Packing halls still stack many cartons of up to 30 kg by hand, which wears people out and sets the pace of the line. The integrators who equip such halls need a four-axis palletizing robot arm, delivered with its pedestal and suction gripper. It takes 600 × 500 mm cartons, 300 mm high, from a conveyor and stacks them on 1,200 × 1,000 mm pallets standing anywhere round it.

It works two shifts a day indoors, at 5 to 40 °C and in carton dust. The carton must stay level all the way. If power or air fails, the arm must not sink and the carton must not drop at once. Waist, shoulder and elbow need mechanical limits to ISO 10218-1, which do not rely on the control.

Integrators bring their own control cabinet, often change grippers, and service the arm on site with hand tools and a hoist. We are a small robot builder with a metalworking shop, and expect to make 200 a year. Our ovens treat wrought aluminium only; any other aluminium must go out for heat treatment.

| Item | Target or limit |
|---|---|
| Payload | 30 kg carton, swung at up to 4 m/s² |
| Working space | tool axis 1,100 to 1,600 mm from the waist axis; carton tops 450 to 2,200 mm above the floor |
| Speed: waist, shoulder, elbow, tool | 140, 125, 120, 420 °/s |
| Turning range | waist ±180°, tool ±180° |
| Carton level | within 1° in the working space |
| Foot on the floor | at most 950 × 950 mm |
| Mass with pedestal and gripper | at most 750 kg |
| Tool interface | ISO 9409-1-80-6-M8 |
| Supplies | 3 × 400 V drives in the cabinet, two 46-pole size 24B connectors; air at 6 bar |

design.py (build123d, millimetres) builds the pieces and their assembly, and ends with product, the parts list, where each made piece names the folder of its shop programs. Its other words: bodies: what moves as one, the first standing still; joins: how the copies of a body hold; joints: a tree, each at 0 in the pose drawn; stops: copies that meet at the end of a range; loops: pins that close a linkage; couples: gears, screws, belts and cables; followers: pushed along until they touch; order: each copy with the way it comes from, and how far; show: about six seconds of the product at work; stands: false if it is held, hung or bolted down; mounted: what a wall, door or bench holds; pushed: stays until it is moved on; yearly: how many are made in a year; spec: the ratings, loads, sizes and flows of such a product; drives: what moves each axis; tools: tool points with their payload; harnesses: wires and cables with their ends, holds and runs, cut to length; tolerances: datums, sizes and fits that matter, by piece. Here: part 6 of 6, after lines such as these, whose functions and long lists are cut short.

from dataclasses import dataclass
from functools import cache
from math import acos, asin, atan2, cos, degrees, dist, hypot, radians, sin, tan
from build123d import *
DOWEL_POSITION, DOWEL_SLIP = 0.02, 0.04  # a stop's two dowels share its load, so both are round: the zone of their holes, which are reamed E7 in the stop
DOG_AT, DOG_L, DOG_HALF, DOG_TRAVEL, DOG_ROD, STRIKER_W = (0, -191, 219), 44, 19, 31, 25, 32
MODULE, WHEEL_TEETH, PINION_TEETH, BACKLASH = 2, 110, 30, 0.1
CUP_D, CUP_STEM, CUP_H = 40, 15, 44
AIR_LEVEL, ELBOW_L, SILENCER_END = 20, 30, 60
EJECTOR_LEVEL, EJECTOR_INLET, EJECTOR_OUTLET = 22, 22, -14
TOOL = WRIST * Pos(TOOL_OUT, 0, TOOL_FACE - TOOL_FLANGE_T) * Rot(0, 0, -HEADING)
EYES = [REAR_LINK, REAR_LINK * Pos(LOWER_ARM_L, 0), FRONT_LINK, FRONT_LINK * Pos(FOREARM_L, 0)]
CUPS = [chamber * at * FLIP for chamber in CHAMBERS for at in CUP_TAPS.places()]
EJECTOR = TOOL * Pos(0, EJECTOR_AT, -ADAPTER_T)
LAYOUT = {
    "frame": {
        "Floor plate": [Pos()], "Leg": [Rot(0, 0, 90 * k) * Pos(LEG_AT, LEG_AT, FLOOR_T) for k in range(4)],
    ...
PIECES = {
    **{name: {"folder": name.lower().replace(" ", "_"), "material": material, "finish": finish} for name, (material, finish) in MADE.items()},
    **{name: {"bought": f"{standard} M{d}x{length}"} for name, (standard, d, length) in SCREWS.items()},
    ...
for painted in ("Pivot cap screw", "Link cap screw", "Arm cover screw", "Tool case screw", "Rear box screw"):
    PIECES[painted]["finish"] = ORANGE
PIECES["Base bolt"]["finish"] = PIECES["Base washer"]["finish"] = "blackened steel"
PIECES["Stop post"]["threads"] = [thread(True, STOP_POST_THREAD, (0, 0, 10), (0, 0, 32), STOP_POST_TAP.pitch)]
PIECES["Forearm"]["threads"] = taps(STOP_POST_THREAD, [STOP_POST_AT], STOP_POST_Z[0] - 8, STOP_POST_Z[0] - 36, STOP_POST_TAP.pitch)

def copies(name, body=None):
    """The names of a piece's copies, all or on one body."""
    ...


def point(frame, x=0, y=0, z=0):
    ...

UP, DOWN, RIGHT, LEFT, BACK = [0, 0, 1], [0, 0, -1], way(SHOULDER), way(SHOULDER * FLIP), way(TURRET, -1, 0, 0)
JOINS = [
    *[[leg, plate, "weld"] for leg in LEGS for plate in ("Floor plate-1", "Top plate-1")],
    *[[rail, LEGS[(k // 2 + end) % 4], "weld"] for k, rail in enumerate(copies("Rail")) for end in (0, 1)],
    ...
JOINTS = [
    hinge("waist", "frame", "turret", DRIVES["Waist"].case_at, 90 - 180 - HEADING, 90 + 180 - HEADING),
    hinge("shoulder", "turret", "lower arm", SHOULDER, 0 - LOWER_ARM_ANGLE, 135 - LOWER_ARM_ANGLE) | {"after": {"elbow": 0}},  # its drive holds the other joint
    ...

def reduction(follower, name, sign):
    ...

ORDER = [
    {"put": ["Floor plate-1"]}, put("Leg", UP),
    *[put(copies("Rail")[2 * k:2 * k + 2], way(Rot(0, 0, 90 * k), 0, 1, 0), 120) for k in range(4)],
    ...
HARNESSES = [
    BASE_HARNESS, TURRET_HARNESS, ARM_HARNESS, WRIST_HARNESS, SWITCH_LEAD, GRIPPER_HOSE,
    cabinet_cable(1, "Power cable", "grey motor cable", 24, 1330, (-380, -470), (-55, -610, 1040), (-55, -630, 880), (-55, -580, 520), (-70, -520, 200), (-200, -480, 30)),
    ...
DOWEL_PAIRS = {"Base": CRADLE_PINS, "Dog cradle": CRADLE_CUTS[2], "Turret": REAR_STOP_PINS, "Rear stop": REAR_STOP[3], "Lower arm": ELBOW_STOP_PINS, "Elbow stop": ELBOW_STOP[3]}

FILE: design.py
product = {
    "name": "Four-axis palletizing robot on a pedestal, with suction gripper",
    "yearly": 200,
    "pieces": PIECES,
    "bodies": {body: [copy for name in pieces for copy in copies(name, body)] for body, pieces in LAYOUT.items()},
    "joins": JOINS,
    "tolerances": {name: {"features": [{"at": point(at), "position": DOWEL_POSITION} for at in holes.places(-holes.depth / 2)]} for name, holes in DOWEL_PAIRS.items()},
    "joints": JOINTS,
    "stops": [{"joint": "waist dog", "at": end, "between": ["Waist dog-1", buffer]} for end, buffer in zip((-DOG_TRAVEL, DOG_TRAVEL), copies("Dog buffer"))],
    "followers": [{"joint": "waist dog", "between": ["Waist dog-1", "Turret-1"], "pushed": True}],
    "loops": [{"between": ["rear link", "lever"], "at": point(EYES[1]), "axis": RIGHT}, {"between": ["front link", "wrist"], "at": point(EYES[3]), "axis": RIGHT}],
    "couples": [reduction("centre gear", "Waist", -1),
                {"follows": "waist rotor", "drive": "centre gear", "ratio": -WHEEL_TEETH / PINION_TEETH, "between": ["Waist pinion-1", "Centre gear-1"]},
                reduction("shoulder rotor", "Shoulder", -1), reduction("elbow rotor", "Elbow", 1), reduction("tool rotor", "Tool", 1)],
    # Rated: motor torque x ratio x 0.8, or the reducer's rating if that is less. Peak: what the reducer bears in speeding up, or the motor gives.
    # Stretched out and loaded, the shoulder holds 1950 N m and the elbow 1100; the shoulder's peak tilts the waist bearing with 6400 N m
    "drives": [{"joint": name.lower(), "by": [f"{name} motor-1", f"{name} rotor-1"], "rated": rated, "peak": peak, "speed": speed, "brake": True}
               for name, rated, peak, speed in (("Waist", 1700, 4250, 140), ("Shoulder", 2420, 6050, 125), ("Elbow", 1225, 3060, 120), ("Tool", 109, 320, 420))],
    "tools": [{"on": "Tool flange-1", "at": point(TOOL), "payload_kg": 30}],  # the carton; it hangs on the cups, under 22 kg of gripper
    "harnesses": HARNESSES,
    "order": ORDER,
    "show": [{"move": {"shoulder": 30, "elbow": 35}, "seconds": 1.1}, {"move": {"waist": 90, "tool": -180, "shoulder": 12, "elbow": 70}, "seconds": 1.3},
             {"move": {"shoulder": -6, "elbow": 18}, "seconds": 1.1}, {"move": {"shoulder": 42, "elbow": 10}, "seconds": 0.9},
             {"move": {"waist": 0, "tool": 0}, "seconds": 1.1}, {"move": {"shoulder": 0, "elbow": 0}, "seconds": 1}],
    "stands": False,
    "mounted": ["Floor plate-1"],  # by eight M20 anchors, which belong to the floor
    "spec": {"grams": 570000, "volts": 400, "mates": [["Tool flange-1", "PCD 80"]],
             "loads": [{"on": "Suction chamber-2", "newtons": 600, "way": DOWN}],  # the carton, lifted at 1 g
             "flows": [{"of": "air", "bar": 0.6, "in": point(CUPS[0], z=-CUP_STEM), "out": point(EJECTOR, SILENCER_END - 4, 0, EJECTOR_LEVEL), "bore": 2.5}]},  # 0.6 bar below the room's
}
